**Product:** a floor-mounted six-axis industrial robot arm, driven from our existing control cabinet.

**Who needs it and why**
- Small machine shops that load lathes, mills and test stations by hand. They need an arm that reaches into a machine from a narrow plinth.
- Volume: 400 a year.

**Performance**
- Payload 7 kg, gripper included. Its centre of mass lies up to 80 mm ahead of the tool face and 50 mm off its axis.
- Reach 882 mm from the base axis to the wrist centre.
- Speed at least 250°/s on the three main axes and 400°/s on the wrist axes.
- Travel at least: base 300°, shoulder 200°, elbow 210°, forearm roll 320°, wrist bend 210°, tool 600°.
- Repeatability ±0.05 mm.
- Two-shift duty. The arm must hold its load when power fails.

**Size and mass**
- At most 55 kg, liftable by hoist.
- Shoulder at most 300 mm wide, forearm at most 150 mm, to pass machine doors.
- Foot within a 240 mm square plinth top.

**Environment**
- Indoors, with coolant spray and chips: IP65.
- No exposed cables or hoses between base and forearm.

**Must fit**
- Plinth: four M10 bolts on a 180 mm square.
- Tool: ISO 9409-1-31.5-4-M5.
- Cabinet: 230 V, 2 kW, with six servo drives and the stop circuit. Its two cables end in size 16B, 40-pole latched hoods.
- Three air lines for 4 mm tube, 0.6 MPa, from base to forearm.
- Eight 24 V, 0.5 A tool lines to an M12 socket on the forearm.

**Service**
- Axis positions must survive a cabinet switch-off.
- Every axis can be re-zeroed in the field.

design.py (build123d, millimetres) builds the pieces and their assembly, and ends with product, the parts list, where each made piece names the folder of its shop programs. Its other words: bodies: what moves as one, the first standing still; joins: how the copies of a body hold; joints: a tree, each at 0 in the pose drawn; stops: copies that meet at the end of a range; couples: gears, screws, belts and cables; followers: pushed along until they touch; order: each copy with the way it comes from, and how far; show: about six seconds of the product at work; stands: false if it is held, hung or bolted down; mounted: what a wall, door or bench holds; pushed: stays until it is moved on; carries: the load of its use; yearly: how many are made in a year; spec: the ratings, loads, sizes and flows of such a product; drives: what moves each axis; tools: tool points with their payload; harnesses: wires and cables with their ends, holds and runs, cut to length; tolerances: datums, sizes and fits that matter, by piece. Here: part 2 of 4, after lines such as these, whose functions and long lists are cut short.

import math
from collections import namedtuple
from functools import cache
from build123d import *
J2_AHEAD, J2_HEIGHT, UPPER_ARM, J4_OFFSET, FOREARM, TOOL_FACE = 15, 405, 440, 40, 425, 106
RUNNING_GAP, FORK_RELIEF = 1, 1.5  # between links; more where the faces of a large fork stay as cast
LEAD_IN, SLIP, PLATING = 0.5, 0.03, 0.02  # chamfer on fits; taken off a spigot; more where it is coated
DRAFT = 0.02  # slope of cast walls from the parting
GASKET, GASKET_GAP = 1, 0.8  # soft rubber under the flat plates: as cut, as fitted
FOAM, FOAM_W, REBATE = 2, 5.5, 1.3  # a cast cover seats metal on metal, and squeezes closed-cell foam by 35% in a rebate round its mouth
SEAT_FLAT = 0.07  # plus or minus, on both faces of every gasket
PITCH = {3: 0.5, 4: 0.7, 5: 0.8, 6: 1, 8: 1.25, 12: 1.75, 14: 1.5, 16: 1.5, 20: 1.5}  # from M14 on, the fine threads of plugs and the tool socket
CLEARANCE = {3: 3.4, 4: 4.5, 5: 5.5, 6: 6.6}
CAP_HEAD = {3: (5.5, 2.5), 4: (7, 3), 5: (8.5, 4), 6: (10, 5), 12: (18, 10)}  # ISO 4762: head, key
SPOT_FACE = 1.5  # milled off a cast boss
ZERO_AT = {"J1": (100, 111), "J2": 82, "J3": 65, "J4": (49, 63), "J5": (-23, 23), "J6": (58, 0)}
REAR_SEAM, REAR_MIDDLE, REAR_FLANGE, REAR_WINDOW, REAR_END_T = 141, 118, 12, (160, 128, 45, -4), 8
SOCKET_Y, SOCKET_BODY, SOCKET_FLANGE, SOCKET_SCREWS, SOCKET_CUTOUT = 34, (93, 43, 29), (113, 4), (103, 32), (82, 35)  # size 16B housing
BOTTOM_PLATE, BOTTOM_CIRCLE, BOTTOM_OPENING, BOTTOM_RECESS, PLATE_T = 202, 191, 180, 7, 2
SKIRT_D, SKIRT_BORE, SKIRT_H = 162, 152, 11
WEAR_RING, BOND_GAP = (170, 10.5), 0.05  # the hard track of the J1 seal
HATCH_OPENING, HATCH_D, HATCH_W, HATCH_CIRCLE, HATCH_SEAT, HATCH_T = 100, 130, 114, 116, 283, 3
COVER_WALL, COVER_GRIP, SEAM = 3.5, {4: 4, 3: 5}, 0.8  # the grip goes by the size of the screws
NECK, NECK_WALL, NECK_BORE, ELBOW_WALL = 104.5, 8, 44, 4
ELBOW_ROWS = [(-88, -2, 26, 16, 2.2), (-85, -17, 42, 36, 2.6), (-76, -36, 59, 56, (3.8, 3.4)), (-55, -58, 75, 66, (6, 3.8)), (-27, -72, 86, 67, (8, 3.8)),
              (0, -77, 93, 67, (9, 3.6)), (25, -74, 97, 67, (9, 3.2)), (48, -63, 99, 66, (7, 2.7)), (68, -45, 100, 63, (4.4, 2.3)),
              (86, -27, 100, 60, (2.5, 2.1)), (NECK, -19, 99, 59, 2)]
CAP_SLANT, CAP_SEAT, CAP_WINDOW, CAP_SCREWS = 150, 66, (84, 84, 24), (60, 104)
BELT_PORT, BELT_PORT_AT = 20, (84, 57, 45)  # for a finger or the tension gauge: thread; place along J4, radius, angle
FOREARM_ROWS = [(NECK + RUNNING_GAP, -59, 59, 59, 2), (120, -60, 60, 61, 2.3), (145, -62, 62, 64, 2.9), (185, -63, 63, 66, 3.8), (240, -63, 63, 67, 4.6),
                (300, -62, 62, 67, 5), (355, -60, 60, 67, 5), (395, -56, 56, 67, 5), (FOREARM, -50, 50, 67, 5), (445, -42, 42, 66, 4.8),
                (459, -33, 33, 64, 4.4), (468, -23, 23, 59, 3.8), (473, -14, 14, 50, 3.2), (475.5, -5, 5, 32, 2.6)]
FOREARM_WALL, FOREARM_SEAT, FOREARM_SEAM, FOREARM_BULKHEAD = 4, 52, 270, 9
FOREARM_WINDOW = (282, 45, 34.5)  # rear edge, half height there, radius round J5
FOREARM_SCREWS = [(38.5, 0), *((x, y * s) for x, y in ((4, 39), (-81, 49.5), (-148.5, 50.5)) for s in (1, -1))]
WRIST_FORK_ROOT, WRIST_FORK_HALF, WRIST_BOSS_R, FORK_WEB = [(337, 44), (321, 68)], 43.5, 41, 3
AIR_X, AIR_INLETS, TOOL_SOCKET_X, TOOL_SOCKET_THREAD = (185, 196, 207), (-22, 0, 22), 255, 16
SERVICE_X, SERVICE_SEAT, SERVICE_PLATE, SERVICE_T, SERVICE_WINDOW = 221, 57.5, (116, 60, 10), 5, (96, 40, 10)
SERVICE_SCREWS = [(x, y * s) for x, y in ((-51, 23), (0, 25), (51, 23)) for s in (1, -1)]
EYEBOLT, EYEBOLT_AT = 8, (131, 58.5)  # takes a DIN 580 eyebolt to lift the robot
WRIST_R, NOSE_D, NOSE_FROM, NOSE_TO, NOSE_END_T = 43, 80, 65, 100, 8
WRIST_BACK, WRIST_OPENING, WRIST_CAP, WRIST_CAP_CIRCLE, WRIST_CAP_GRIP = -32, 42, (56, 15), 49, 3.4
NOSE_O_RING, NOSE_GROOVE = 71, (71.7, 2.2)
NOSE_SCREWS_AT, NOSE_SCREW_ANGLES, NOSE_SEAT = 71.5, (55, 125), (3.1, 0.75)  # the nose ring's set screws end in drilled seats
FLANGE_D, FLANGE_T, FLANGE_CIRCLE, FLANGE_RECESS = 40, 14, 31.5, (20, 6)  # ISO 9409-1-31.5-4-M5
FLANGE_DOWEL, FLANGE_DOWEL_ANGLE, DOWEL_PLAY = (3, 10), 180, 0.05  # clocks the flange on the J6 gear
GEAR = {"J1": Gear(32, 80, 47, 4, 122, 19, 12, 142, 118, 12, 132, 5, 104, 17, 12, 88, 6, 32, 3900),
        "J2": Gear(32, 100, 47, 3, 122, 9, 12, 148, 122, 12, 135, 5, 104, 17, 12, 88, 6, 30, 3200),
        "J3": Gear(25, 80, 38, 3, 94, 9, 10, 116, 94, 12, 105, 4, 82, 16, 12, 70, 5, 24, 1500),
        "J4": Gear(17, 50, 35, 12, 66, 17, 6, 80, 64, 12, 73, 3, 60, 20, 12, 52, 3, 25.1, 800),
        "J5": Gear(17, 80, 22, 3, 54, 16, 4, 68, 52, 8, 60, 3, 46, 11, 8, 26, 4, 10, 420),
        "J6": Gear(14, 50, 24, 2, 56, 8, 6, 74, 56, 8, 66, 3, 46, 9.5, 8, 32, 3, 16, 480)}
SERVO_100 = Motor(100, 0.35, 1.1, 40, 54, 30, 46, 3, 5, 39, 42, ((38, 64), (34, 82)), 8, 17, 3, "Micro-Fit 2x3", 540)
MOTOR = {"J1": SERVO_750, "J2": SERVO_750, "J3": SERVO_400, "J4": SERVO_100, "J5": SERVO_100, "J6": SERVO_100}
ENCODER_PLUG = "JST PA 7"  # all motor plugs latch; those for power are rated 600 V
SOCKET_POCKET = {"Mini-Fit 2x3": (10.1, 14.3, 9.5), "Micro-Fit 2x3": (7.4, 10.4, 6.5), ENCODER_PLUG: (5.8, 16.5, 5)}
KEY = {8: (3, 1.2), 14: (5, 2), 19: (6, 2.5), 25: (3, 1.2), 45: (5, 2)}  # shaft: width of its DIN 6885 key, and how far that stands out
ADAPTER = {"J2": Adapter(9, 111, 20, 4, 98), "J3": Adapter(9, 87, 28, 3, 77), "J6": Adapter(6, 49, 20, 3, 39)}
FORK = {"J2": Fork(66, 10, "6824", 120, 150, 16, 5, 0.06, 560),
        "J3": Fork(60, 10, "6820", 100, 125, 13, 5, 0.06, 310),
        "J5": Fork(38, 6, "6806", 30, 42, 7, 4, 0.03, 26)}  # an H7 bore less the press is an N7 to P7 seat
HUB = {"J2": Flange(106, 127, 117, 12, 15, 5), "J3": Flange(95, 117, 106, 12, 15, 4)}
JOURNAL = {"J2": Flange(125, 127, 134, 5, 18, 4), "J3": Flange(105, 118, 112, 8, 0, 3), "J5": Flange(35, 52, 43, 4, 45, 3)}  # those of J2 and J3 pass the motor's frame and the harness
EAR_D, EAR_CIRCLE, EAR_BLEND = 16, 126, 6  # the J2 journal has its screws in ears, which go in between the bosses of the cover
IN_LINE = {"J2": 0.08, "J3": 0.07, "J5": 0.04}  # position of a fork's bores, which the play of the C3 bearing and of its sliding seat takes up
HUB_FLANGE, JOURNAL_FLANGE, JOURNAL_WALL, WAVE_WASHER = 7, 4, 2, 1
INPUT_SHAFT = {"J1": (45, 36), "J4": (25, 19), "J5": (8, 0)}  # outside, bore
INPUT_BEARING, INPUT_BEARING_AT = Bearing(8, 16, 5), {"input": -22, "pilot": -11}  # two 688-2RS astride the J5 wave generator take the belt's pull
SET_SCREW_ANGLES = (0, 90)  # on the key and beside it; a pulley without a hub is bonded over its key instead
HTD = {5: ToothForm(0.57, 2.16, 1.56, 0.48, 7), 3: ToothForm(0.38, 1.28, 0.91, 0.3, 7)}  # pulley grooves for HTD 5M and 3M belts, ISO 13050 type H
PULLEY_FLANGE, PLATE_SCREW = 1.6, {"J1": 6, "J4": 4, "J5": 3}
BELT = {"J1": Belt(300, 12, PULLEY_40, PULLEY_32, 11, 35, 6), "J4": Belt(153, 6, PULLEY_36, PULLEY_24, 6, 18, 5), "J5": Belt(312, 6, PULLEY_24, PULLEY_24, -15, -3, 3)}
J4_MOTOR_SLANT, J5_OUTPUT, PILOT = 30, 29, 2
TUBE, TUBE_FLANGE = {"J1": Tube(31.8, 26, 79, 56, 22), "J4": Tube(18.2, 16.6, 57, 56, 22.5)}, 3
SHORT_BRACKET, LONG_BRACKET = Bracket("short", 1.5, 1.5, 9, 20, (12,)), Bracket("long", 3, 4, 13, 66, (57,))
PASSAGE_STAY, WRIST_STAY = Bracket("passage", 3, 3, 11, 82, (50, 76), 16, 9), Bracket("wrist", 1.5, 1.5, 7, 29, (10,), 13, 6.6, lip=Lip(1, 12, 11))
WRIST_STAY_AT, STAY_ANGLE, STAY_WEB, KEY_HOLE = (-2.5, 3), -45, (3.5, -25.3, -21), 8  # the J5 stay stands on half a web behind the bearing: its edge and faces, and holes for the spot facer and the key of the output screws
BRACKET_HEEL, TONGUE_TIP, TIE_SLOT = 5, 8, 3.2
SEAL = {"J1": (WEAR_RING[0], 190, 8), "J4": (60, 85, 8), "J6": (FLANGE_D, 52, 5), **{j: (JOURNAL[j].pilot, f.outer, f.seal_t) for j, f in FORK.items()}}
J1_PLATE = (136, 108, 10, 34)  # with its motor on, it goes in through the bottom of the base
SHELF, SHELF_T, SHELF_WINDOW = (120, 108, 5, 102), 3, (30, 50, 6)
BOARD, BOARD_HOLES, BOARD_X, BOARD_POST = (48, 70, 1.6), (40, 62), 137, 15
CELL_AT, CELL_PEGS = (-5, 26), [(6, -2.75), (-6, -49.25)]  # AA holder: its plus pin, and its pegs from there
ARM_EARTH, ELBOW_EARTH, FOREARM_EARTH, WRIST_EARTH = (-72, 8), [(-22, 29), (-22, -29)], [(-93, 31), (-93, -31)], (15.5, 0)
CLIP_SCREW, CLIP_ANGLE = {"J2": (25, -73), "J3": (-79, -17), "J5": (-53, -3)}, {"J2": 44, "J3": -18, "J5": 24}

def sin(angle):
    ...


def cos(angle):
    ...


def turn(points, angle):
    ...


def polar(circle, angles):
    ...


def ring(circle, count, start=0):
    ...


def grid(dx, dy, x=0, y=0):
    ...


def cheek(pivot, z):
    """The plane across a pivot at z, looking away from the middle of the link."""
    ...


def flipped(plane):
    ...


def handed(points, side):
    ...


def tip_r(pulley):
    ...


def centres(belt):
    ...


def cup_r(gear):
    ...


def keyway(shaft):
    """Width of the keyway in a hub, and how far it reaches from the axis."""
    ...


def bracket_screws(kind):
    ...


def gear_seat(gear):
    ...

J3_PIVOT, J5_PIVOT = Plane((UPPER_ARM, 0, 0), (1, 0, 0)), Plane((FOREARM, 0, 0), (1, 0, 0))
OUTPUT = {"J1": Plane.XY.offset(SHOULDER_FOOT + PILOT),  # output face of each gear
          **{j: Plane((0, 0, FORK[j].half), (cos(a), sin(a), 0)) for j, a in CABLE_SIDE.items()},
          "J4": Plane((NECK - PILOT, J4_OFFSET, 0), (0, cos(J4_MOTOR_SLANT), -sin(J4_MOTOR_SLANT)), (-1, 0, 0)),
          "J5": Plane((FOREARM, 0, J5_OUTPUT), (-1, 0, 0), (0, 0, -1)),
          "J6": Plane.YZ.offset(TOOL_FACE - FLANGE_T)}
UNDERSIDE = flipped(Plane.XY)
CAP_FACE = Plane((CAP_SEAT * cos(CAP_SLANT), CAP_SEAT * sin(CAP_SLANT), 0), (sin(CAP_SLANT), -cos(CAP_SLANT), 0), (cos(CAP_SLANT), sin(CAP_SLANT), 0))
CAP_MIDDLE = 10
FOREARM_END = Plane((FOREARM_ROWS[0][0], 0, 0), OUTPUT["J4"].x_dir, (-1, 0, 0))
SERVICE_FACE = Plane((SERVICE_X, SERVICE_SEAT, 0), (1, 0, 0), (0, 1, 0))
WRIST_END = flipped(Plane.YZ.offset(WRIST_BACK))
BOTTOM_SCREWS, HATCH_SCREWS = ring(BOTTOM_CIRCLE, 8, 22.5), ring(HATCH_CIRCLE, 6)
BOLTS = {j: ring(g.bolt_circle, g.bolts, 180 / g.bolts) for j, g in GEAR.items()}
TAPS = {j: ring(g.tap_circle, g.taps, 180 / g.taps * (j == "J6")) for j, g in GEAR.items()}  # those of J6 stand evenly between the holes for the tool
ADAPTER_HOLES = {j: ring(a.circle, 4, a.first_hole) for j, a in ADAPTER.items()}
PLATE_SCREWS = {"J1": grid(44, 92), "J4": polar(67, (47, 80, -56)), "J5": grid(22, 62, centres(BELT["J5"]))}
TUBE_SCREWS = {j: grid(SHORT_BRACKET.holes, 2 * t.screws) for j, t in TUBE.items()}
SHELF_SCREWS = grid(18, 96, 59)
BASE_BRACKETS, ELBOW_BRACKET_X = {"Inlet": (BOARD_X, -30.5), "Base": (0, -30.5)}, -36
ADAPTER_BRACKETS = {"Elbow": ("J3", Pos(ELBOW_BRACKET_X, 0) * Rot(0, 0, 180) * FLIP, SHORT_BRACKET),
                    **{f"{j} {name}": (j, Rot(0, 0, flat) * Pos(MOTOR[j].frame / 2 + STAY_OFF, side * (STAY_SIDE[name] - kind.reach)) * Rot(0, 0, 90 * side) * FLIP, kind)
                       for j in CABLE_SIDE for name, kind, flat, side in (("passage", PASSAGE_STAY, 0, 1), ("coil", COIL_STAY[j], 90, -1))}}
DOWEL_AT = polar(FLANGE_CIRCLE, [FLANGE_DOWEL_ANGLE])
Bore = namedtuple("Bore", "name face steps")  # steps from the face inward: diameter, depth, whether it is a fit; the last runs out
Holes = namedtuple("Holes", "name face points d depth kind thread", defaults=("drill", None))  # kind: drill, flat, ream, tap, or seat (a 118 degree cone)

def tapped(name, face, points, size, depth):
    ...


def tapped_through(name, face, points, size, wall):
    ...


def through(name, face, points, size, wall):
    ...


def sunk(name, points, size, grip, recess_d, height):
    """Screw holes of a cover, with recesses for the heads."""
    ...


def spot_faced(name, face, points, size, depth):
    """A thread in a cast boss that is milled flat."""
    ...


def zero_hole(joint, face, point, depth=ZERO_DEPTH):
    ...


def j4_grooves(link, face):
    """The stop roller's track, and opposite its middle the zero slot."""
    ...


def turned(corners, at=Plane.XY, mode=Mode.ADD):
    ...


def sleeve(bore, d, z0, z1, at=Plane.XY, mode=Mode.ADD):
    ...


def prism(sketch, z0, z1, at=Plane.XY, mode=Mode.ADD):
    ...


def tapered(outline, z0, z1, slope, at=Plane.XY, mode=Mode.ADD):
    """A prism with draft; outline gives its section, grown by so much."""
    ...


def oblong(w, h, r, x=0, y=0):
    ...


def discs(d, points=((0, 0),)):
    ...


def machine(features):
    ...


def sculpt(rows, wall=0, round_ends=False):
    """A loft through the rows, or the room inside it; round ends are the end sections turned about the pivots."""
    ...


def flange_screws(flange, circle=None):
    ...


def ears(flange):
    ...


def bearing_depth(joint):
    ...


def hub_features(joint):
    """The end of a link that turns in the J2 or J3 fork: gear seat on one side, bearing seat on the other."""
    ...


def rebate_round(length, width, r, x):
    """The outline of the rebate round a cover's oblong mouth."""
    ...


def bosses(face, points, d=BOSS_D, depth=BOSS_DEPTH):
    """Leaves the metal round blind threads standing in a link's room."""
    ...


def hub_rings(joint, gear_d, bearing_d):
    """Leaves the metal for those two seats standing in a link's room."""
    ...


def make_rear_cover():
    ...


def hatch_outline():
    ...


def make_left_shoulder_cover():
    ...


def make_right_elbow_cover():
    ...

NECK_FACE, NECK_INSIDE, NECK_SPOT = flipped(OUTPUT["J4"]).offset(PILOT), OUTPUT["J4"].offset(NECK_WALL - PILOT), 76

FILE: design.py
PORT_FACE = Plane((BELT_PORT_AT[0], J4_OFFSET, 0), (1, 0, 0), (0, cos(BELT_PORT_AT[2]), sin(BELT_PORT_AT[2]))).offset(BELT_PORT_AT[1])
ELBOW_EARTH_PAD = CAP_FACE.offset(-6)
CAP_HOLES = grid(*CAP_SCREWS)
ELBOW_FEATURES = [*hub_features("J3"),
                  Bore("J4 gear seat", NECK_FACE, [(GEAR["J4"].out_d, PILOT, True), (NECK_BORE, NECK_WALL + 2.5, False)]),
                  through("J4 output screws", NECK_FACE.offset(-PILOT), TAPS["J4"], 3, NECK_WALL),
                  tapped_through("J4 motor posts", NECK_FACE, handed(PLATE_SCREWS["J4"], -1), PLATE_SCREW["J4"], NECK_WALL + 2),
                  *j4_grooves("elbow", Plane(NECK_FACE.origin, (0, 0, 1), (1, 0, 0))),
                  zero_hole("J3", cheek(Plane.XY, FORK["J3"].half), (0, -ZERO_AT["J3"])),
                  Holes("belt port recess", PORT_FACE.offset(7), [(0, 0)], BELT_PORT + 6, 7, "flat"), tapped_through("belt port", PORT_FACE, [(0, 0)], BELT_PORT, 8),
                  tapped("elbow cap screws", CAP_FACE, CAP_HOLES, 3, 6), *spot_faced("earth screws", ELBOW_EARTH_PAD, ELBOW_EARTH, 4, 8.5)]


@cache
def elbow_skin():
    with BuildPart() as skin:
        add(sculpt(ELBOW_ROWS))
        Box(400, 400, 2 * FORK["J3"].half, mode=Mode.INTERSECT)
    return skin.part


def elbow_shape(stock=0):
    with BuildPart() as elbow:
        add(elbow_skin())
        split(bisect_by=CAP_FACE.offset(stock), keep=Keep.BOTTOM)
        if stock:
            extrude(elbow.faces().sort_by(Axis.X)[-1], stock)
    return elbow.part


def elbow_room():
    with BuildPart() as room:
        add(sculpt(ELBOW_ROWS[2:], ELBOW_WALL))
        Box(2 * (NECK - NECK_WALL - 1.5), 400, 2 * (FORK["J3"].half - ELBOW_WALL), mode=Mode.INTERSECT)
        split(bisect_by=CAP_FACE.offset(-7), keep=Keep.BOTTOM)
        bosses(CAP_FACE, CAP_HOLES, depth=10.5)
        prism(oblong(*CAP_WINDOW, CAP_MIDDLE), -9, 4, CAP_FACE)
        hub_rings("J3", 126, 135)
        bosses(cheek(Plane.XY, FORK["J3"].half), [(0, -ZERO_AT["J3"])], 18, 12)
        bosses(ELBOW_EARTH_PAD.offset(SPOT_FACE), [(x - 3, 1.08 * y) for x, y in ELBOW_EARTH], 18, 8.5)
        bosses(PORT_FACE.offset(7), [(0, 0)], BELT_PORT + 14, 15)
    return room.part


def make_elbow_housing():
    with BuildPart() as elbow:
        add(elbow_shape())
        add(elbow_room(), mode=Mode.SUBTRACT)
        sleeve(0, NECK_SPOT, 0, 3, NECK_INSIDE, Mode.SUBTRACT)  # seat of the screw heads and motor posts
        machine(ELBOW_FEATURES)
    return elbow.part


ELBOW_CAP_FEATURES = sunk("cap screw", CAP_HOLES, 3, COVER_GRIP[3], 7, 26)


def elbow_cap_shape(stock=0):
    with BuildPart() as cap:
        add(CAP_FACE.location.inverse() * sculpt(ELBOW_ROWS))
        tapered(lambda grow: oblong(300, 2 * (FORK["J3"].half + grow), 0), -stock, 40, -DRAFT, mode=Mode.INTERSECT)
    return cap.part


def elbow_cap_rebate():
    return rebate_round(*CAP_WINDOW, CAP_MIDDLE)


def elbow_cap_room():
    with BuildPart() as room:
        add(Pos(0, 0, -5) * CAP_FACE.location.inverse() * elbow_skin())
        prism(oblong(*CAP_WINDOW, CAP_MIDDLE), -3, 40, mode=Mode.INTERSECT)
    return room.part


@cache
def make_elbow_cap():
    with BuildPart() as cap:
        add(elbow_cap_shape())
        add(elbow_cap_room(), mode=Mode.SUBTRACT)
        prism(elbow_cap_rebate(), -1, REBATE, mode=Mode.SUBTRACT)
        machine(ELBOW_CAP_FEATURES)
    return cap.part


# ---------------------------------------------------------------- Forearm and its covers
FOREARM_FLOOR = FORK["J5"].half + RUNNING_GAP + FORK["J5"].wall
J4_SEAT = gear_seat(GEAR["J4"]) - PILOT - RUNNING_GAP
BELT_FLOOR, CABLE_FLOOR = cheek(J5_PIVOT, FOREARM_FLOOR), cheek(J5_PIVOT, -FOREARM_FLOOR)
FOREARM_EARTH_PAD, EYEBOLT_FACE = CABLE_FLOOR.offset(FORK_WEB + 0.5), Plane((*EYEBOLT_AT, 0), (1, 0, 0), (0, 1, 0))
FOREARM_FEATURES = [
    Bore("J4 seal and gear seat", FOREARM_END, [(SEAL["J4"][1], SEAL["J4"][2] + 1, True), (GEAR["J4"].flange_d + 1, J4_SEAT, False), (GEAR["J4"].back_d, J4_SEAT + FOREARM_BULKHEAD + 0.5, True)]),
    tapped_through("J4 gear screws", FOREARM_END.offset(-J4_SEAT), BOLTS["J4"], 3, FOREARM_BULKHEAD),
    Bore("J5 gear seat", BELT_FLOOR.offset(FORK_WEB), [(GEAR["J5"].flange_d + 0.6, FORK_WEB, False), (GEAR["J5"].nose_d, FORK_WEB + FORK["J5"].wall + 0.5, True)]),
    tapped_through("J5 gear and motor plate screws", BELT_FLOOR, BOLTS["J5"] + turn(PLATE_SCREWS["J5"], 180), 3, FORK["J5"].wall),
    Bore("J5 journal seat", CABLE_FLOOR.offset(FORK_WEB), [(JOURNAL["J5"].d + 2, FORK_WEB, False), (JOURNAL["J5"].pilot, FORK_WEB + FORK["J5"].wall + 0.5, True)]),
    tapped_through("J5 journal screws", CABLE_FLOOR, flange_screws(JOURNAL["J5"]), 3, FORK["J5"].wall),
    tapped_through("cable clip", CABLE_FLOOR.offset(FORK_WEB), [CLIP_SCREW["J5"]], 3, FOREARM_FLOOR + FORK_WEB - WRIST_FORK_HALF),
    *spot_faced("earth screws", FOREARM_EARTH_PAD, FOREARM_EARTH, 4, 7),
    zero_hole("J5", CABLE_FLOOR.offset(FORK_WEB), ZERO_AT["J5"], 10.5),
    *j4_grooves("forearm", Plane(FOREARM_END.origin, (0, 0, 1), (-1, 0, 0))),
    *(tapped("cover screws", cheek(J5_PIVOT, s * FOREARM_SEAT), FOREARM_SCREWS, 3, 5.8) for s in (1, -1)),
    tapped("service plate screws", SERVICE_FACE, SERVICE_SCREWS, 3, 5.8),
    Holes("eyebolt spot face", EYEBOLT_FACE.offset(4), [(0, 0)], 21, 4, "flat"), tapped("eyebolt", EYEBOLT_FACE, [(0, 0)], EYEBOLT, 13)]


@cache
def forearm_skin():
    return sculpt(FOREARM_ROWS)


def ahead_of_seam(grow):
    return oblong(2 * (FOREARM - FOREARM_SEAM + grow), 200, 0)


def forearm_window():
    rear, half, r = FOREARM_WINDOW
    with BuildSketch() as window:
        with BuildLine():
            nose = CenterArc((0, 0), r, -86, 172)
            Polyline(nose @ 1, (rear - FOREARM, half), (rear - FOREARM, -half), nose @ 0)
        make_face()
        fillet(window.vertices().group_by(Axis.X)[0], 9)
    return window.sketch


def wrist_slot(wall=0, stock=0):
    root = [(x - wall, y - wall / 2) for x, y in WRIST_FORK_ROOT]
    with BuildPart() as slot:
        with BuildSketch():
            Polygon(*root, (FOREARM + 70, root[1][1]), (FOREARM + 70, -root[1][1]), *handed(root[::-1], -1), align=None)
        extrude(amount=80 if wall else WRIST_FORK_HALF, both=True)
        if not wall:
            fillet(slot.edges().filter_by_position(Axis.X, 0, root[0][0]).filter_by(Axis.Z, reverse=True), 8)
            for side in (1, -1):
                turned([(0, -stock), (WRIST_BOSS_R - stock / 4, -stock), (WRIST_BOSS_R + 2, 8), (0, 8)], cheek(J5_PIVOT, side * (FORK["J5"].half + RUNNING_GAP)), Mode.SUBTRACT)
    return slot.part


def forearm_shape(stock=0):
    with BuildPart() as forearm:
        add(forearm_skin())
        for side in (1, -1):
            tapered(lambda grow: ahead_of_seam(SEAM + grow), stock, 30, DRAFT, cheek(J5_PIVOT, side * FOREARM_SEAT), Mode.SUBTRACT)
        if stock:
            extrude(forearm.faces().sort_by(Axis.X)[0], stock)
    return forearm.part


def motor_plate_seat():
    return oblong(45, 75, 5.5, -centres(BELT["J5"]))


def service_recess():
    length, width, r = SERVICE_PLATE
    return oblong(length + 1, width + 1, r + 0.5)


def forearm_room():
    with BuildPart() as room:
        add(sculpt(FOREARM_ROWS[:7], FOREARM_WALL))
        split(bisect_by=FOREARM_END.offset(-J4_SEAT - FOREARM_BULKHEAD), keep=Keep.BOTTOM)
        add(wrist_slot(FOREARM_WALL), mode=Mode.SUBTRACT)
        prism(ahead_of_seam(5), FOREARM_FLOOR - FORK["J5"].wall, 80, J5_PIVOT, Mode.SUBTRACT)
        prism(ahead_of_seam(5), -80, 2 - FOREARM_FLOOR, J5_PIVOT, Mode.SUBTRACT)
        prism(oblong(SERVICE_PLATE[0] + 9, SERVICE_PLATE[1] + 9, 14), -FOREARM_WALL, 6, SERVICE_FACE, Mode.SUBTRACT)
        bosses(SERVICE_FACE, SERVICE_SCREWS, 9, 10.5)
        prism(oblong(*SERVICE_WINDOW), -FOREARM_WALL - 1, 1, SERVICE_FACE)  # milling the recess opens it
        bosses(EYEBOLT_FACE.offset(2), [(0, 0)], 26, 22)
        for floor, height in ((BELT_FLOOR, 44), (CABLE_FLOOR, 76)):
            prism(forearm_window(), FORK_WEB, FOREARM_SEAT - FOREARM_FLOOR + 4, floor)
            prism(oblong(44, height, 5, -centres(BELT["J5"])), -8, 4, floor)
        bosses(FOREARM_EARTH_PAD.offset(SPOT_FACE), FOREARM_EARTH)
    return room.part


def make_forearm():
    with BuildPart() as forearm:
        add(forearm_shape())
        add([wrist_slot(), forearm_room()], mode=Mode.SUBTRACT)
        prism(motor_plate_seat(), 0, FORK_WEB + 1, BELT_FLOOR, Mode.SUBTRACT)
        prism(service_recess(), 0, 8, SERVICE_FACE, Mode.SUBTRACT)
        machine(FOREARM_FEATURES)
    return forearm.part


FOREARM_COVER_FEATURES = sunk("cover screw", FOREARM_SCREWS, 3, COVER_GRIP[3], 7, 14)


def forearm_cover_shape(stock=0):
    with BuildPart() as cover:
        add(Pos(-FOREARM, 0, -FOREARM_SEAT) * forearm_skin())
        tapered(ahead_of_seam, -stock, 30, -DRAFT, mode=Mode.INTERSECT)
    return cover.part


def forearm_cover_rebate():
    with BuildSketch() as outline:
        add(forearm_window())
        offset(amount=FOAM_W)
    return outline.sketch


def forearm_cover_room():
    with BuildPart() as room:
        add(Pos(-FOREARM, 0, -FOREARM_SEAT - COVER_WALL) * forearm_skin())
        prism(forearm_window() - discs(11, FOREARM_SCREWS), -3, 30, mode=Mode.INTERSECT)
    return room.part


@cache
def make_forearm_cover():
    with BuildPart() as cover:
        add(forearm_cover_shape())
        add(forearm_cover_room(), mode=Mode.SUBTRACT)
        prism(forearm_cover_rebate(), -1, REBATE, mode=Mode.SUBTRACT)
        machine(FOREARM_COVER_FEATURES)
    return cover.part


# ---------------------------------------------------------------- Wrist
WRIST_FRONT, WRIST_IDLE = OUTPUT["J6"].offset(-gear_seat(GEAR["J6"])), cheek(Plane.XY, -FORK["J5"].half)
WEB_PLANE = Plane.XY.rotated((0, 0, STAY_ANGLE))
WEB_FACE = cheek(WEB_PLANE, STAY_WEB[1])
SPIGOT_D, WRIST_GRIP, WRIST_ROOM = GEAR["J6"].flange_d, 4, (-23.5, 22.5)
WRIST_FEATURES = [
    Bore("J6 gear seat", WRIST_FRONT, [(GEAR["J6"].back_d, 20, True), (MOTOR["J6"].corner_d + 1, 34, False)]),
    tapped("J6 gear screws", WRIST_FRONT, BOLTS["J6"], 3, 8),
    Bore("J5 output seat", cheek(Plane.XY, FORK["J5"].half), [(GEAR["J5"].nose_d + 2, FORK["J5"].half - J5_OUTPUT - PILOT, False), (GEAR["J5"].out_d, FORK["J5"].half - J5_OUTPUT, True)]),
    through("J5 output screws", Plane.XY.offset(J5_OUTPUT), TAPS["J5"], 4, J5_OUTPUT - WRIST_ROOM[1]),
    Bore("J5 bearing seat", WRIST_IDLE, [(FORK["J5"].outer - FORK["J5"].press, bearing_depth("J5"), True), (FORK["J5"].outer - 3, FORK["J5"].half + STAY_WEB[1], False)]),
    tapped_through("cable bracket", WEB_FACE, [(WRIST_STAY_AT[0], y + WRIST_STAY_AT[1]) for _, y in bracket_screws(WRIST_STAY)], 3, STAY_WEB[2] - STAY_WEB[1]),
    Holes("key holes", WEB_FACE, [(x, -y) for x, y in TAPS["J5"] if y < STAY_WEB[0]], KEY_HOLE, STAY_WEB[2] - STAY_WEB[1] + 0.5, "flat"),
    Holes("J5 screw recesses", flipped(Plane.XY.offset(WRIST_ROOM[1] - 1)), TAPS["J5"], KEY_HOLE - 0.5, J5_OUTPUT - WRIST_GRIP - WRIST_ROOM[1] + 1, "flat"),
    tapped("cap screws", WRIST_END, ring(WRIST_CAP_CIRCLE, 4, 45), 3, 7),
    tapped_through("earth screw", WRIST_END, [WRIST_EARTH], 3, 7),
    zero_hole("J5", WRIST_IDLE, ZERO_AT["J5"]),
    zero_hole("J6", Plane.XY.offset(NOSE_D / 2 + 1), ZERO_AT["J6"])]  # for a gauge that sits on the tool flange and reaches back over the nose ring
NOSE_SEATS = [Holes("set screw seat", Plane((NOSE_SCREWS_AT, y, z), (1, 0, 0), (0, y, z)), [(0, 0)], *NOSE_SEAT, "seat") for y, z in polar(SPIGOT_D, NOSE_SCREW_ANGLES)]


def wrist_shape(stock=0):
    half = FORK["J5"].half
    with BuildPart() as wrist:
        turned([(0, 0), (WRIST_R - 0.5, 0), (WRIST_R - 1, WRIST_R - 4), (NOSE_D / 2, NOSE_FROM + stock), (0, NOSE_FROM + stock)], Plane.YZ)
        sleeve(0, SPIGOT_D + 2 * stock, NOSE_FROM, WRIST_FRONT.origin.X + stock, Plane.YZ)
        for side in (1, -1):
            turned([(0, 0), (WRIST_R + 1, 0), (WRIST_R + 8, 8), (0, 8)], cheek(Plane.XY, side * half), Mode.SUBTRACT)  # clears the fork's cheeks
        turned([(0, -half), (WRIST_R - DRAFT * half, -half), (WRIST_R, 0), (WRIST_R - DRAFT * half, half), (0, half)])
        split(bisect_by=WRIST_END.offset(stock), keep=Keep.BOTTOM)
    return wrist.part


def wrist_room(stock=0):
    with BuildPart() as room:
        prism(oblong(74, 54, 12, 15), *WRIST_ROOM)
        prism(oblong(66, 68, 24, 19), -15, 15)
        prism(oblong(20, 24, 4, -17), WRIST_ROOM[0], 0)  # the leads' way round the motor's end
        sleeve(0, WRIST_OPENING - 1, -16, 4, WRIST_END)
        sleeve(0, FORK["J5"].outer - 7, STAY_WEB[1] - 3, WRIST_ROOM[0])
        prism(oblong(40, 24, 0, 0, STAY_WEB[0] - 12), STAY_WEB[1] - 3, STAY_WEB[2], WEB_PLANE, Mode.SUBTRACT)
        prism(oblong(20, 9, 4, WRIST_EARTH[0] + 5.5), -7, stock, WRIST_END, Mode.SUBTRACT)
    return room.part

def make_wrist_body():
    with BuildPart() as wrist:
        add(wrist_shape())
        add(wrist_room(), mode=Mode.SUBTRACT)
        sleeve(NOSE_GROOVE[0], NOSE_D, -NOSE_GROOVE[1], 0, WRIST_FRONT, Mode.SUBTRACT)  # the gear's flange closes this groove
        machine(WRIST_FEATURES + NOSE_SEATS)
    return wrist.part


# ---------------------------------------------------------------- Turned pieces: an outline (r, z, chamfer) and holes
def journal_outline(joint):
    f, flange = FORK[joint], JOURNAL[joint]
    bore, pilot, shoulder, end = f.inner / 2 - JOURNAL_WALL, (flange.pilot - SLIP - PLATING) / 2, -f.wall - f.seal_t - 1, -f.wall - RUNNING_GAP - bearing_depth(joint)
    seat = (f.inner - PLATING) / 2  # the inner ring slides here under its wave washer
    edge = (EAR_CIRCLE + EAR_D) / 2 + 1 if ears(flange) else flange.d / 2
    return [(bore, end, LEAD_IN), (seat, end, LEAD_IN), (seat, shoulder), (pilot, shoulder, LEAD_IN), (pilot, 0),
            (edge, 0), (edge, JOURNAL_FLANGE, LEAD_IN), (bore, JOURNAL_FLANGE, 2)]


def journal_holes(joint):
    return [through("flange screws", Plane.XY.offset(JOURNAL_FLANGE), flange_screws(JOURNAL[joint]), JOURNAL[joint].screw, JOURNAL_FLANGE)]


def eared_outline(flange):
    with BuildSketch() as outline:
        Circle(flange.d / 2)
        with PolarLocations(EAR_CIRCLE / 2, flange.screws):
            Circle(EAR_D / 2)
        fillet(outline.vertices().sort_by_distance((0, 0, 0))[:2 * flange.screws], EAR_BLEND)
    return outline.sketch.rotate(Axis.Z, flange.first_hole)


def make_journal(joint):
    with BuildPart() as journal:
        turned(journal_outline(joint))
        if ears(JOURNAL[joint]):
            prism(eared_outline(JOURNAL[joint]), -FORK[joint].half, JOURNAL_FLANGE, mode=Mode.INTERSECT)
        machine(journal_holes(joint))
    return journal.part


def drive_hub_outline(joint):
    flange, spigot = HUB[joint], (GEAR[joint].bore - SLIP) / 2
    pilot, face = (flange.pilot - SLIP - PLATING) / 2, -FORK[joint].wall - RUNNING_GAP
    return [(0, face - 3), (spigot, face - 3, LEAD_IN), (spigot, face), (pilot, face, LEAD_IN), (pilot, 0), (flange.d / 2, 0), (flange.d / 2, HUB_FLANGE, LEAD_IN), (0, HUB_FLANGE)]


def drive_hub_holes(joint):
    flange, face = HUB[joint], Plane.XY.offset(HUB_FLANGE)
    thickness = HUB_FLANGE + FORK[joint].wall + RUNNING_GAP
    return [through("flange screws", face, flange_screws(flange), flange.screw, HUB_FLANGE), through("output screws", face, TAPS[joint], GEAR[joint].tap, thickness),
            tapped_through("grease plug", face, [(0, 0)], 14, thickness + 3)]


def make_drive_hub(joint):
    with BuildPart() as hub:
        turned(drive_hub_outline(joint))
        machine(drive_hub_holes(joint))
    return hub.part


def back_recess(gear):
    return round(2 * cup_r(gear) + 1)


def adapter_outline(joint):
    t, bore, outer, spigot = ADAPTER[joint].t, MOTOR[joint].pilot_d / 2, (GEAR[joint].back_d - 1) / 2, (back_recess(GEAR[joint]) - SLIP) / 2
    return [(bore, 0, LEAD_IN), (outer, 0, LEAD_IN), (outer, t), (spigot, t), (spigot, t + PILOT, LEAD_IN), (bore, t + PILOT)]


def motor_screws(joint, x=0):
    return [(x + u, v) for u, v in ring(MOTOR[joint].circle, 4, 45)]


def adapter_holes(joint):
    a = ADAPTER[joint]
    face = Plane.XY.offset(a.t)
    holes = [through("gear screws", face, ADAPTER_HOLES[joint], a.screw, a.t), tapped_through("motor screws", face, motor_screws(joint), MOTOR[joint].screw, a.t)]
    feet = [tuple((foot * Pos(p)).position)[:2] for on, foot, kind in ADAPTER_BRACKETS.values() if on == joint for p in bracket_screws(kind)]
    return holes + [tapped_through("cable brackets", face, feet, 3, a.t)] * bool(feet)


def make_adapter(joint):
    with BuildPart() as adapter:
        turned(adapter_outline(joint))
        machine(adapter_holes(joint))
    return adapter.part


def pulley_bore(p):
    return p.bore if p.hub else p.bore + SLIP


def pulley_outline(p):
    back = -PULLEY_FLANGE - p.hub
    hub = [(p.hub_d / 2, back, LEAD_IN), (p.hub_d / 2, -PULLEY_FLANGE)] if p.hub else []
    flange, bore = math.ceil(tip_r(p) + 1.5), pulley_bore(p) / 2
    return [(bore, back, 0.3), *hub, (flange, -PULLEY_FLANGE), (flange, 0), (tip_r(p), 0), (tip_r(p), p.width), (bore, p.width, 0.3)]


def set_screw_z(p):
    return -PULLEY_FLANGE - p.hub / 2


def pulley_holes(p):
    return [tapped("set screw", Plane((x, y, set_screw_z(p)), (0, 0, 1), (x, y, 0)), [(0, 0)], p.screw, (p.hub_d - p.bore) / 2 + 1.5) for x, y in polar(p.hub_d, SET_SCREW_ANGLES) if p.hub]


def cut_keyway(shaft, z0, z1):
    width, reach = keyway(shaft)
    prism(oblong(reach, width, 0, reach / 2), z0, z1, mode=Mode.SUBTRACT)


def groove_path(p):
    """One groove on the X axis, from tip to tip: each point, and the radius that leads to it (positive to the left)."""
    form, out, across = HTD[p.pitch], Vector(1, 0).rotate(Axis.Z, HTD[p.pitch].flank), Vector(0, 1).rotate(Axis.Z, HTD[p.pitch].flank)
    bottom, hub = Vector(tip_r(p) - form.depth, 0), tip_r(p) - form.tip_r
    root = bottom + (form.root_r, 0) + across * form.root_r
    beside = root + across * form.tip_r
    centre = beside + out * (math.sqrt(hub ** 2 - beside.dot(across) ** 2) - beside.dot(out))  # of the tip's round
    side = [(v.X, v.Y) for v in (centre * (tip_r(p) / hub), centre - across * form.tip_r, root)]
    return list(zip([*side, (bottom.X, 0), *handed(side[::-1], -1)], (0, -form.tip_r, 0, form.root_r, form.root_r, 0, -form.tip_r)))


def make_pulley(p):
    points, radii = zip(*groove_path(p))
    with BuildSketch() as groove:
        with BuildLine():
            for start, end, radius in zip(points, points[1:], radii[1:]):
                RadiusArc(start, end, -radius) if radius else Line(start, end)
            Polyline(points[-1], (tip_r(p) + 1, 0), points[0])
        make_face()
    with BuildPart() as pulley:
        turned(pulley_outline(p))
        with BuildSketch():
            with PolarLocations(0, p.teeth):
                add(groove.sketch)
        extrude(amount=p.width, dir=(0, 0, 1), mode=Mode.SUBTRACT)
        cut_keyway(p.bore, -PULLEY_FLANGE - p.hub, p.width)
        if p.hub:
            machine(pulley_holes(p))
    return pulley.part


def guide_tube_outline(joint):
    t = TUBE[joint]
    return [(t.bore / 2, -t.length, 0.5), (t.d / 2, -t.length), (t.d / 2, 0), (t.flange_d / 2, 0), (t.flange_d / 2, TUBE_FLANGE, LEAD_IN), (t.bore / 2, TUBE_FLANGE, 1)]


def guide_tube_holes(joint):
    return [through("flange screws", Plane.XY.offset(TUBE_FLANGE), TUBE_SCREWS[joint], 3, TUBE_FLANGE)]


def make_guide_tube(joint):
    with BuildPart() as tube:
        turned(guide_tube_outline(joint))
        machine(guide_tube_holes(joint))
    return tube.part


def wear_ring_outline(stock=0):
    bore, outer, height = (SKIRT_D + BOND_GAP) / 2 - stock, WEAR_RING[0] / 2 + stock, WEAR_RING[1]
    return [(bore, 0, LEAD_IN + stock), (outer, 0), (outer, height, 1 + stock), (bore, height)]


def make_wear_ring():
    with BuildPart() as track:
        turned(wear_ring_outline())
    return track.part


NOSE_BORE, NOSE_SEAL = SPIGOT_D + 0.06, NOSE_TO - 2.5
NOSE_OUTLINE = [(NOSE_BORE / 2, NOSE_FROM, LEAD_IN), (NOSE_D / 2, NOSE_FROM, 0.3), (NOSE_D / 2, NOSE_TO, 1), (FLANGE_D / 2 + 1, NOSE_TO, 0.3), (FLANGE_D / 2 + 1, NOSE_SEAL),
                (SEAL["J6"][1] / 2, NOSE_SEAL), (SEAL["J6"][1] / 2, NOSE_TO - NOSE_END_T, LEAD_IN), (NOSE_BORE / 2, NOSE_TO - NOSE_END_T)]
NOSE_HOLES = [tapped_through("set screw", Plane((x, y, NOSE_SCREWS_AT), (0, 0, 1), (x, y, 0)), [(0, 0)], 3, 3) for x, y in polar(NOSE_D, NOSE_SCREW_ANGLES)]


def make_nose_ring():
    with BuildPart() as nose:
        turned(NOSE_OUTLINE)
        machine(NOSE_HOLES)
    return nose.part


FLANGE_GRIP, FLANGE_FACE = 6, Plane.XY.offset(FLANGE_T)
FLANGE_OUTLINE = [(0, -PILOT), ((GEAR["J6"].bore - SLIP) / 2, -PILOT, LEAD_IN), ((GEAR["J6"].bore - SLIP) / 2, 0), (FLANGE_D / 2, 0, 0.3), (FLANGE_D / 2, FLANGE_T, LEAD_IN), (0, FLANGE_T)]
FLANGE_FEATURES = [Bore("centring recess", FLANGE_FACE, [(*FLANGE_RECESS, True)]), *sunk("output screw", TAPS["J6"], 3, FLANGE_GRIP, 5.8, FLANGE_T),
                   tapped("tool screws", FLANGE_FACE, ring(FLANGE_CIRCLE, 4, 45), 5, 8), Holes("tool pin", FLANGE_FACE, ring(FLANGE_CIRCLE, 1), 5, 7, "ream"),
                   Holes("dowel", UNDERSIDE, handed(DOWEL_AT, -1), FLANGE_DOWEL[0] + DOWEL_PLAY, FLANGE_DOWEL[1] / 2 + 1.5, "ream")]  # blind; the spigot centres, and the dowel only clocks


def make_tool_flange():
    with BuildPart() as flange:
        turned(FLANGE_OUTLINE)
        machine(FLANGE_FEATURES)
    return flange.part


WRIST_CAP_SCREWS, WRIST_CAP_RIM = ring(WRIST_CAP_CIRCLE, 4, 45), flipped(Plane.XY.offset(GASKET_GAP))
WRIST_CAP_OUTLINE = [(0, GASKET_GAP), (WRIST_CAP[0] / 2, GASKET_GAP, 0.3), (WRIST_CAP[0] / 2, WRIST_CAP_GRIP, 0.3), (WRIST_OPENING / 2, WRIST_CAP_GRIP), (WRIST_OPENING / 2, WRIST_CAP[1], 1.5), (0, WRIST_CAP[1])]
WRIST_CAP_FEATURES = [Bore("room for the plugs", WRIST_CAP_RIM, [(WRIST_OPENING - 4, WRIST_CAP[1] - 2, False)]), through("cap screws", WRIST_CAP_RIM, WRIST_CAP_SCREWS, 3, WRIST_CAP_GRIP - GASKET_GAP)]


def make_wrist_cap():
    with BuildPart() as cap:
        turned(WRIST_CAP_OUTLINE)
        machine(WRIST_CAP_FEATURES)
    return cap.part


# ---------------------------------------------------------------- Pieces cut from sheet
BOARD_POSTS = grid(*BOARD_HOLES, BOARD_X)


def motor_plate_outline(joint):
    x, size = centres(BELT[joint]), PLATE_SCREW[joint]
    with BuildSketch() as plate:
        if joint == "J1":
            add(oblong(*J1_PLATE))
            SlotCenterPoint((-20, 0), (0, 0), 30, mode=Mode.SUBTRACT)  # open, so that the motor comes out with the harness in place
        elif joint == "J4":
            end = [(x + 20, 17), (x + 16, 21)]  # open toward the harness, so that the belt passes; narrow enough to go in between the J3 seats
            Polygon(*end, (27, 31), (10, 40), (-3, 40), (-3, 24), (11, 8), (11, -30), (15, -34), (28, -34), *handed(end[::-1], -1), align=None)
            fillet(plate.vertices(), 3)
        else:
            with Locations((x, 0)):
                RectangleRounded(41, 72, 4)
        with Locations((x, 0)):
            Circle(MOTOR[joint].pilot_d / 2 + 0.15, mode=Mode.SUBTRACT)
        with Locations(*PLATE_SCREWS[joint]):
            SlotCenterToCenter(size - 1, CLEARANCE[size], mode=Mode.SUBTRACT)  # the plate slides to tension the belt
    return plate.sketch


def under_bracket(name):
    x, y = BASE_BRACKETS[name]
    return [(x + off, -y) for _, off in bracket_screws(LONG_BRACKET)]


def motor_plate_holes(joint):
    t = BELT[joint].plate_t
    face = Plane.XY.offset(t)
    holes = [tapped_through("motor screws", face, motor_screws(joint, centres(BELT[joint])), MOTOR[joint].screw, t)]
    if joint == "J1":
        holes += [tapped_through("cable bracket", face, under_bracket("Base"), 3, t), tapped_through("shelf screws", face, SHELF_SCREWS, 4, t)]
    return holes


def make_motor_plate(joint):
    with BuildPart() as plate:
        prism(motor_plate_outline(joint), 0, BELT[joint].plate_t)
        machine(motor_plate_holes(joint))
    return plate.part


SHELF_HOLES = [tapped_through("board posts and cable bracket", Plane.XY.offset(SHELF_T), BOARD_POSTS + under_bracket("Inlet"), 3, SHELF_T)]


def shelf_outline():
    """The battery board's shelf, whose two arms pass the J1 motor."""
    with BuildSketch() as shelf:
        add(oblong(*SHELF))
        add(oblong(MOTOR["J1"].frame + 6, MOTOR["J1"].frame + 4, 8, centres(BELT["J1"])), mode=Mode.SUBTRACT)
        add(oblong(*SHELF_WINDOW, BOARD_X), mode=Mode.SUBTRACT)
        add(discs(CLEARANCE[4], SHELF_SCREWS), mode=Mode.SUBTRACT)
    return shelf.sketch


def make_board_shelf():
    with BuildPart() as shelf:
        prism(shelf_outline(), 0, SHELF_T)
        machine(SHELF_HOLES)
    return shelf.part


def tongue_length(kind):
    return kind.tongue - (kind.radius + kind.t) * (2 if kind.lip else 1)


def tongue_outline(kind, start):
    """The tapered tongue of a cable bracket from the end of its bend, with slots for the ties."""
    bend = kind.radius + kind.t
    side = [(start, kind.width / 2), (start + tongue_length(kind), TONGUE_TIP / 2)]
    with BuildSketch() as tongue:
        Polygon(*handed(side, -1), *side[::-1], align=None)
        if not kind.lip:
            fillet(tongue.vertices().group_by(Axis.X)[-1], 1.5)
        for height in kind.slots:
            add(oblong(TIE_SLOT, TIE_SLOT, 0.8, start + height - bend), mode=Mode.SUBTRACT)
    return tongue.sketch


def lip_face(kind):
    """The outer face of a bracket's lip, from the end of its bend."""
    return Plane((kind.reach + kind.t / 2 + kind.lip.sense * (kind.radius + kind.t / 2), 0, kind.tongue), (kind.lip.sense, 0, 0))


def lip_slot(lip):
    return Pos(TONGUE_TIP / 2, 0) * Rot(0, 0, lip.slant) * Pos(lip.length, 0)


def lip_outline(lip):
    with BuildSketch() as outline:
        add(oblong(TONGUE_TIP / 2, TONGUE_TIP, 0, TONGUE_TIP / 4))
        with Locations(lip_slot(lip)):
            with Locations((-lip.length / 2, 0)):
                SlotCenterToCenter(lip.length, TONGUE_TIP)
            RectangleRounded(TIE_SLOT, TIE_SLOT, 0.8, mode=Mode.SUBTRACT)
    return outline.sketch


def bracket_foot(kind, end):
    with BuildSketch() as foot:
        with Locations(((end - BRACKET_HEEL) / 2, 0)):
            Rectangle(end + BRACKET_HEEL, kind.width)
        fillet(foot.vertices().group_by(Axis.X)[0], 2)
        if kind.rail:
            with Locations((0, kind.rail[-1] / 2)):
                SlotCenterToCenter(abs(kind.rail[-1]), 2 * BRACKET_HEEL, rotation=90)
            with Locations(*((0, y) for y in kind.rail)):
                RectangleRounded(TIE_SLOT, TIE_SLOT, 0.8, mode=Mode.SUBTRACT)
        add(discs(CLEARANCE[3], bracket_screws(kind)), mode=Mode.SUBTRACT)
    return foot.sketch


@cache
def make_cable_bracket(kind):
    knee, bend = kind.reach - kind.radius, kind.radius + kind.t
    with BuildPart() as bracket:
        prism(bracket_foot(kind, knee), 0, kind.t)
        revolve(bracket.faces().sort_by(Axis.X)[-1], Axis((knee, 0, bend), (0, -1, 0)), 90)
        prism(tongue_outline(kind, bend), 0, kind.t, Plane((kind.reach, 0, 0), (0, 0, 1), (1, 0, 0)))
        if kind.lip:
            revolve(bracket.faces().sort_by(Axis.Z)[-1], Axis(lip_face(kind).offset(-bend).origin, lip_face(kind).y_dir), 90)
            prism(lip_outline(kind.lip), -kind.t, 0, lip_face(kind))
    return bracket.part


def bottom_outline():
    return discs(BOTTOM_PLATE) - discs(CLEARANCE[4], BOTTOM_SCREWS)


def hatch_plate_outline():
    return hatch_outline() - discs(CLEARANCE[4], HATCH_SCREWS)


def service_outline():
    return oblong(*SERVICE_PLATE)


AIR_OUTLETS, TOOL_SOCKET_AT = [(x - SERVICE_X, 0) for x in AIR_X], [(TOOL_SOCKET_X - SERVICE_X, 0)]
SERVICE_HOLES = [through("plate screws", Plane.XY.offset(SERVICE_T), SERVICE_SCREWS, 3, SERVICE_T),
                 tapped_through("air fittings", Plane.XY.offset(SERVICE_T), AIR_OUTLETS, 6, SERVICE_T),
                 tapped_through("tool socket", Plane.XY.offset(SERVICE_T), TOOL_SOCKET_AT, TOOL_SOCKET_THREAD, SERVICE_T)]


def make_service_plate():
    with BuildPart() as plate:
        prism(service_outline(), 0, SERVICE_T)
        machine(SERVICE_HOLES)
    return plate.part


def socket_flange():
    return oblong(SOCKET_FLANGE[0], SOCKET_BODY[1], 5) - discs(CLEARANCE[4], grid(*SOCKET_SCREWS)) - oblong(*SOCKET_CUTOUT, 4)


def rebate_floor(cover):
    """The face of a cast cover that presses on its gasket."""
    floor = cover.faces().filter_by(Plane.XY).filter_by_position(Axis.Z, REBATE - 0.1, REBATE + 0.1).sort_by(SortBy.AREA)[-1]
    return Pos(0, 0, -REBATE) * -floor


GASKET_OUTLINE = {"Bottom gasket": lambda: bottom_outline() - discs(BOTTOM_OPENING),
                  "Hatch gasket": lambda: hatch_plate_outline() - discs(HATCH_OPENING),
                  "Service gasket": lambda: service_outline() - oblong(*SERVICE_WINDOW) - discs(CLEARANCE[3], SERVICE_SCREWS),
                  "Socket gasket": socket_flange,
                  "Wrist gasket": lambda: discs(WRIST_CAP[0]) - discs(WRIST_OPENING) - discs(CLEARANCE[3], WRIST_CAP_SCREWS)}
FOAM_OUTLINE = {"Rear gasket": lambda: rebate_floor(make_rear_cover()),
                "Shoulder gasket": lambda: rebate_floor(make_left_shoulder_cover()),
                "Elbow cover gasket": lambda: rebate_floor(make_right_elbow_cover()),
                "Elbow cap gasket": lambda: rebate_floor(make_elbow_cap()),
                "Forearm gasket": lambda: rebate_floor(make_forearm_cover())}


def make_flat(outline, thickness):
    with BuildPart() as flat:
        prism(outline(), 0, thickness)
    return flat.part


def make_battery_board():
    with BuildPart() as board:
        prism(oblong(*BOARD[:2], 0) - discs(3.2, grid(*BOARD_HOLES)) - discs(2.6, [(CELL_AT[0] + x, CELL_AT[1] + y) for x, y in CELL_PEGS]), 0, BOARD[2])
    return board.part


# ---------------------------------------------------------------- Bought units
def listed(features):
    """The tapped holes of a piece, as the product lists them."""
    return [{"male": False, "d": f.thread[0], "pitch": PITCH[f.thread[0]], "from": f.face.from_local_coords((x, y, 0)), "to": f.face.from_local_coords((x, y, -f.thread[1]))}
            for f in features if isinstance(f, Holes) and f.thread for x, y in f.points]


def seats(features):
    """The fitting bores of a piece: H7, or H8 where they are too wide for the boring head and hold no bearing. Those of a fork are in line. Then the seats of its cast covers."""
    fits = [{"at": f.face.offset(2.5 - depth if "hub" in f.name or "journal" in f.name else 1 - depth).origin, "d": d, "size": "H7" if d <= 100 or "bearing" in f.name else "H8",
             **({"position": IN_LINE[f.name[:2]]} if f.name[:2] in FORK else {})}
            for f in features if isinstance(f, Bore) for d, depth, fit in f.steps if fit]
    return fits + [sealing(f.points, f.face) for f in features if f.name.endswith(("cover screws", "elbow cap screws"))]


def band(z, d, size, **more):
    """A fit on the axis of a turned piece."""
    return {"at": (0, 0, z), "d": d, "size": size, **more}


def sealing(screws, face, inset=3.5):
    """The flatness of a gasket's face, called out just inside its first screw."""
    point = Vector(screws[0])
    return {"at": face.from_local_coords(point - point.normalized() * inset), "place": SEAT_FLAT}


def stud(size, length):
    return [{"male": True, "d": size, "pitch": PITCH[size], "from": (0, 0, 0), "to": (0, 0, -length)}]


def blind(face, points, size, depth):
    return Holes("thread", face, points, size - PITCH[size], depth + 0.5, "flat", (size, depth))


def spline_zone(joint):
    """From where to where the flexspline's teeth and the wave generator lie."""
    low = -GEAR[joint].length + (9.5 if joint in TUBE else 3.5)
    return low, low + round(0.22 * cup_r(GEAR[joint]), 1)


def housing_threads(joint):
    back = flipped(Plane.XY.offset(-GEAR[joint].length))
    if joint in ADAPTER:
        return [blind(back, handed(ADAPTER_HOLES[joint], -1), ADAPTER[joint].screw, 8.5)]
    return {"J1": [blind(back, PLATE_SCREWS["J1"], 6, 12)], "J4": [blind(back, TUBE_SCREWS["J4"], 3, 8)]}.get(joint, [])


def output_threads(joint):
    g = GEAR[joint]
    return [blind(Plane.XY, TAPS[joint], g.tap, {6: 14, 5: 14, 4: 9.5, 3: 7.5}[g.tap])] + [blind(Plane.XY, TUBE_SCREWS["J1"], 3, 8)] * (joint == "J1")


def raceway(gear, play):
    """The V of the crossed roller bearing between output and housing."""
    r, z = gear.out_d / 2 + play, -gear.out_t + 4
    return [(r, z + 1.5), (r + 1.5, z), (r, z - 1.5)]


def input_bearing_seat(which):
    sleeve(0, INPUT_BEARING.outer, 0, INPUT_BEARING.width, Plane.XY.offset(INPUT_BEARING_AT[which]), Mode.SUBTRACT)


def make_gear_housing(joint):
    g = GEAR[joint]
    cup, floor = cup_r(g) + 0.1, spline_zone(joint)[0] - 0.5
    back = back_recess(g) / 2 if joint in ADAPTER else INPUT_SHAFT[joint][0] / 2 + 0.03
    with BuildPart() as housing:
        turned([(g.out_d / 2 + 0.05, -g.nose_at), *raceway(g, 0.05), (g.out_d / 2 + 0.05, -g.out_t - 0.3), (cup, -g.out_t - 0.3), (cup, floor), (back, floor), (back, -g.length, LEAD_IN),
                (g.back_d / 2, -g.length, LEAD_IN), (g.back_d / 2, -gear_seat(g)), (g.flange_d / 2, -gear_seat(g)), (g.flange_d / 2, -g.flange_at, LEAD_IN),
                (g.nose_d / 2, -g.flange_at), (g.nose_d / 2, -g.nose_at, LEAD_IN)])
        if joint in ADAPTER:
            sleeve(ADAPTER[joint].o_ring - 0.4, ADAPTER[joint].o_ring + 3.6, -g.length, -g.length + 1.2, mode=Mode.SUBTRACT)
        if joint == "J5":
            sleeve(INPUT_BEARING.outer - 2, INPUT_BEARING.outer + 5, floor, -g.length + INPUT_BEARING.width + 1)
            input_bearing_seat("input")
        machine([Holes("bolts", Plane.XY.offset(-g.flange_at), BOLTS[joint], CLEARANCE[g.bolt], g.flange_t, "flat"), *housing_threads(joint)])
    return housing.part


def make_gear_output(joint):
    g, (low, high) = GEAR[joint], spline_zone(joint)
    cup, floor = cup_r(g), -8 if joint == "J4" else -g.out_t
    with BuildPart() as output:
        turned([(g.bore / 2, 0, LEAD_IN), (g.out_d / 2, 0, LEAD_IN), *raceway(g, 0), (g.out_d / 2, -g.out_t), (cup - 0.6, -g.out_t), (cup - 0.6, high),
                (cup, high), (cup, low), (cup - 1.5, low), (cup - 1.5, floor), (g.bore / 2, floor)])
        if joint == "J5":
            input_bearing_seat("pilot")
        machine(output_threads(joint) + [Holes("dowel", Plane.XY, DOWEL_AT, FLANGE_DOWEL[0], FLANGE_DOWEL[1] / 2, "flat")] * (joint == "J6"))
    return output.part


WAVE_FLOOR = 2.5


def shaft_end(joint):
    return MOTOR[joint].shaft - GEAR[joint].length - ADAPTER[joint].t


def parallel_key(shaft, z0, z1):
    """The key that a unit's shaft comes with."""
    width, height = KEY[shaft]
    with BuildSketch(Plane((0, 0, (z0 + z1) / 2), (0, 0, 1), (1, 0, 0)).offset(shaft / 2 + height)) as key:
        SlotOverall(abs(z1 - z0) - 1, width)
    extrude(key.sketch, -width)


def make_wave_generator(joint):
    g, m = GEAR[joint], MOTOR[joint]
    with BuildPart() as generator:
        sleeve(0, 2 * cup_r(g) - 3.1, *spline_zone(joint))
        if joint in ADAPTER:
            sleeve(0, m.shaft_d + 8, -g.length + 1, shaft_end(joint) + WAVE_FLOOR)
            sleeve(0, m.shaft_d, -g.length, shaft_end(joint), mode=Mode.SUBTRACT)
            cut_keyway(m.shaft_d, -g.length, shaft_end(joint))
            sleeve(0, CLEARANCE[m.end_tap], -g.length, 0, mode=Mode.SUBTRACT)
        else:
            (d, bore), (inner, free, seat) = INPUT_SHAFT[joint], {"J1": (-17.5, -72.5, -49), "J4": (-34.5, 20, 4), "J5": (-6, -33, -23)}[joint]
            if joint == "J5":
                sleeve(0, INPUT_BEARING.outer + 6, -g.length, -g.length + INPUT_BEARING.width + 1.5, mode=Mode.SUBTRACT)
                sleeve(0, INPUT_BEARING.outer + 12, spline_zone(joint)[1], -g.out_t - 1)
            sleeve(0, d, inner, free)
            parallel_key(d, seat, free)
            if bore:
                sleeve(0, bore, inner, free, mode=Mode.SUBTRACT)
    return generator.part


def motor_length(m):
    return m.cans[-1][1]


def rotor_outline(m, play):
    shaft, core, tail = m.shaft_d / 2 + play, 0.29 * m.frame + 10 * play, 12 - motor_length(m) - 10 * play
    return [(shaft, -4 + play), (core, -4 + play), (core, -m.stack - play), (shaft, -m.stack - play), (shaft, tail), (0, tail)]


def motor_sockets(m):
    """Plug and mouth of the power and the encoder socket: in one side, or on the 100 W motor in the end face."""
    face, apart = (flipped(Plane.XY.offset(-motor_length(m))), (3, -9)) if m == SERVO_100 else (Plane((0, -m.frame / 2, -20), (1, 0, 0), (0, -1, 0)), (7, -8))
    return {end: (plug, face.location * Pos(x, 0)) for end, plug, x in zip(("power", "encoder"), (m.plug, ENCODER_PLUG), apart)}


@cache
def make_motor(m):
    """Square frame, the round cans behind it, and the two sockets."""
    with BuildPart() as motor:
        with BuildSketch():
            Rectangle(m.frame, m.frame)
            Circle(m.corner_d / 2, mode=Mode.INTERSECT)
        extrude(amount=-m.body)
        with BuildSketch(Plane.XY.offset(-m.flange_t)):
            with PolarLocations(m.circle / 2 + 5, 4, 45):
                SlotCenterToCenter(10, CAP_HEAD[m.screw][0] + 2.5)
        extrude(amount=-m.body, mode=Mode.SUBTRACT)
        turned([(0, 2.5), (m.pilot_d / 2, 2.5, LEAD_IN), (m.pilot_d / 2, 0), (0, 0)])
        for d, end in m.cans:
            turned([(0, -m.body), (d / 2, -m.body), (d / 2, -end, LEAD_IN), (0, -end)])
        turned([(0, 3), (m.shaft_d / 2 + 0.03, 3), *rotor_outline(m, 0.03)], mode=Mode.SUBTRACT)
        for plug, mouth in motor_sockets(m).values():
            prism(oblong(*SOCKET_POCKET[plug][:2], 0), -SOCKET_POCKET[plug][2], 0, Plane(mouth), Mode.SUBTRACT)
        machine([Holes("screws", Plane.XY, ring(m.circle, 4, 45), CLEARANCE[m.screw], m.flange_t, "flat")])
    return motor.part


def rotor_threads(m):
    return [blind(Plane.XY.offset(m.shaft), [(0, 0)], m.end_tap, 2.75 * m.end_tap)]


@cache
def make_rotor(m):
    with BuildPart() as rotor:
        turned([(0, m.shaft), (m.shaft_d / 2, m.shaft, LEAD_IN), *rotor_outline(m, 0)])
        parallel_key(m.shaft_d, 6, m.shaft)
        machine(rotor_threads(m))
    return rotor.part


def make_belt(belt):
    x, back = centres(belt), 0.35 * belt.wheel.pitch
    wrap = math.degrees(math.acos((tip_r(belt.wheel) - tip_r(belt.pinion)) / x))
    with BuildPart() as band:
        with BuildSketch():  # the belt's back without its teeth
            for grow, mode in ((back, Mode.ADD), (0.02, Mode.SUBTRACT)):
                with BuildLine():
                    large = CenterArc((0, 0), tip_r(belt.wheel) + grow, wrap, 360 - 2 * wrap)
                    small = CenterArc((x, 0), tip_r(belt.pinion) + grow, -wrap, 2 * wrap)
                    Line(large @ 1, small @ 0)
                    Line(small @ 1, large @ 0)
                make_face(mode=mode)
        extrude(amount=belt.width)
    return band.part


def make_ring(bore, d, height):
    with BuildPart() as plain:
        sleeve(bore, d, 0, height)
    return plain.part


def make_bearing_ring(f, outer):
    race, seat, middle = (f.inner + f.outer) / 4 + 0.04 * outer, (f.outer if outer else f.inner) / 2, f.width / 2
    with BuildPart() as bearing:
        turned([(seat, 0, LEAD_IN), (seat, f.width, LEAD_IN), (race, f.width), (race, middle + 1.5), (race + 1.2, middle), (race, middle - 1.5), (race, 0)])
    return bearing.part


def make_lip_seal(shaft, d, t):
    r, outer = shaft / 2, d / 2 + 0.1  # the rubber jacket is pressed into its bore
    with BuildPart() as seal:
        turned([(r + 1.5, 0), (outer, 0), (outer, -t, 0.3), (outer - 1.5, -t), (outer - 1.5, -1.2), (r + 2.6, -1.2), (r + 1.4, -0.8 * t), (r - 0.15, -0.7 * t), (r - 0.15, -0.55 * t)])
    return seal.part


def make_o_ring(bore):
    with BuildPart() as o_ring:
        Torus(bore / 2 + 0.75, 0.75)
    return o_ring.part


def hexagon(across_flats):
    with BuildSketch() as outline:
        RegularPolygon(across_flats / 2, 6, major_radius=False)
    return outline.sketch


@cache
def make_screw(standard, size, length):
    shank = [(0, -length), (size / 2, -length, 0.12 * size), (size / 2, 0)]
    with BuildPart() as screw:
        if standard == "ISO4762":
            (head, key), top = CAP_HEAD[size], size
            turned([*shank, (head / 2, 0), (head / 2, top, size / 10), (0, top)])
        elif standard == "ISO7380":
            key, top = 0.625 * size, 0.55 * size
            turned([*shank, (0.95 * size, 0), (0.95 * size, 0.15 * top), (0.8 * size, 0.55 * top), (0.42 * size, top), (0, top)])
        else:
            key, top = size / 2, 0
            turned([*shank, (0, 0)])
        prism(hexagon(key), top - size / 2, top, mode=Mode.SUBTRACT)
    return screw.part


def make_studded(size, length, d, height, key=0):
    """A threaded stud under a round body: plug or buffer."""
    with BuildPart() as piece:
        turned([(0, -length), (size / 2, -length, LEAD_IN), (size / 2, 0), (0, 0)])
        sleeve(0, d, 0, height)
        chamfer(piece.edges().sort_by(Axis.Z)[-1], 0.8)
        if key:
            prism(hexagon(key), height - 5, height, mode=Mode.SUBTRACT)
    return piece.part


POST = {3: (5.5, 5, 6.5), 4: (7, 7, 9), 6: (10, 10, 12)}  # hexagon posts: across flats, stud, depth of thread


def post_threads(size, length):
    return [blind(Plane.XY.offset(length), [(0, 0)], size, POST[size][2])]


def make_post(size, length):
    with BuildPart() as post:
        prism(hexagon(POST[size][0]), 0, length)
        sleeve(0, size, -POST[size][1], 0)
        machine(post_threads(size, length))
    return post.part


AIR_TAIL = 14  # ends in a barb for the 4 x 2.5 hose inside


def make_air_fitting():
    with BuildPart() as fitting:
        turned([(0.9, -AIR_TAIL), (1.2, -AIR_TAIL), (1.7, 3 - AIR_TAIL), (1.4, 3 - AIR_TAIL), (1.4, -REAR_END_T), (3, -REAR_END_T), (3, 0),
                (4, 0), (4, 12), (3.2, 12), (3.2, 14.5), (4.9, 14.5), (4.9, 16, 0.4), (2, 16), (2, 4), (0.9, 4)])
        prism(hexagon(8.2) - discs(6), 0, 5)
    return fitting.part


TOOL_SOCKET_TAIL = 10
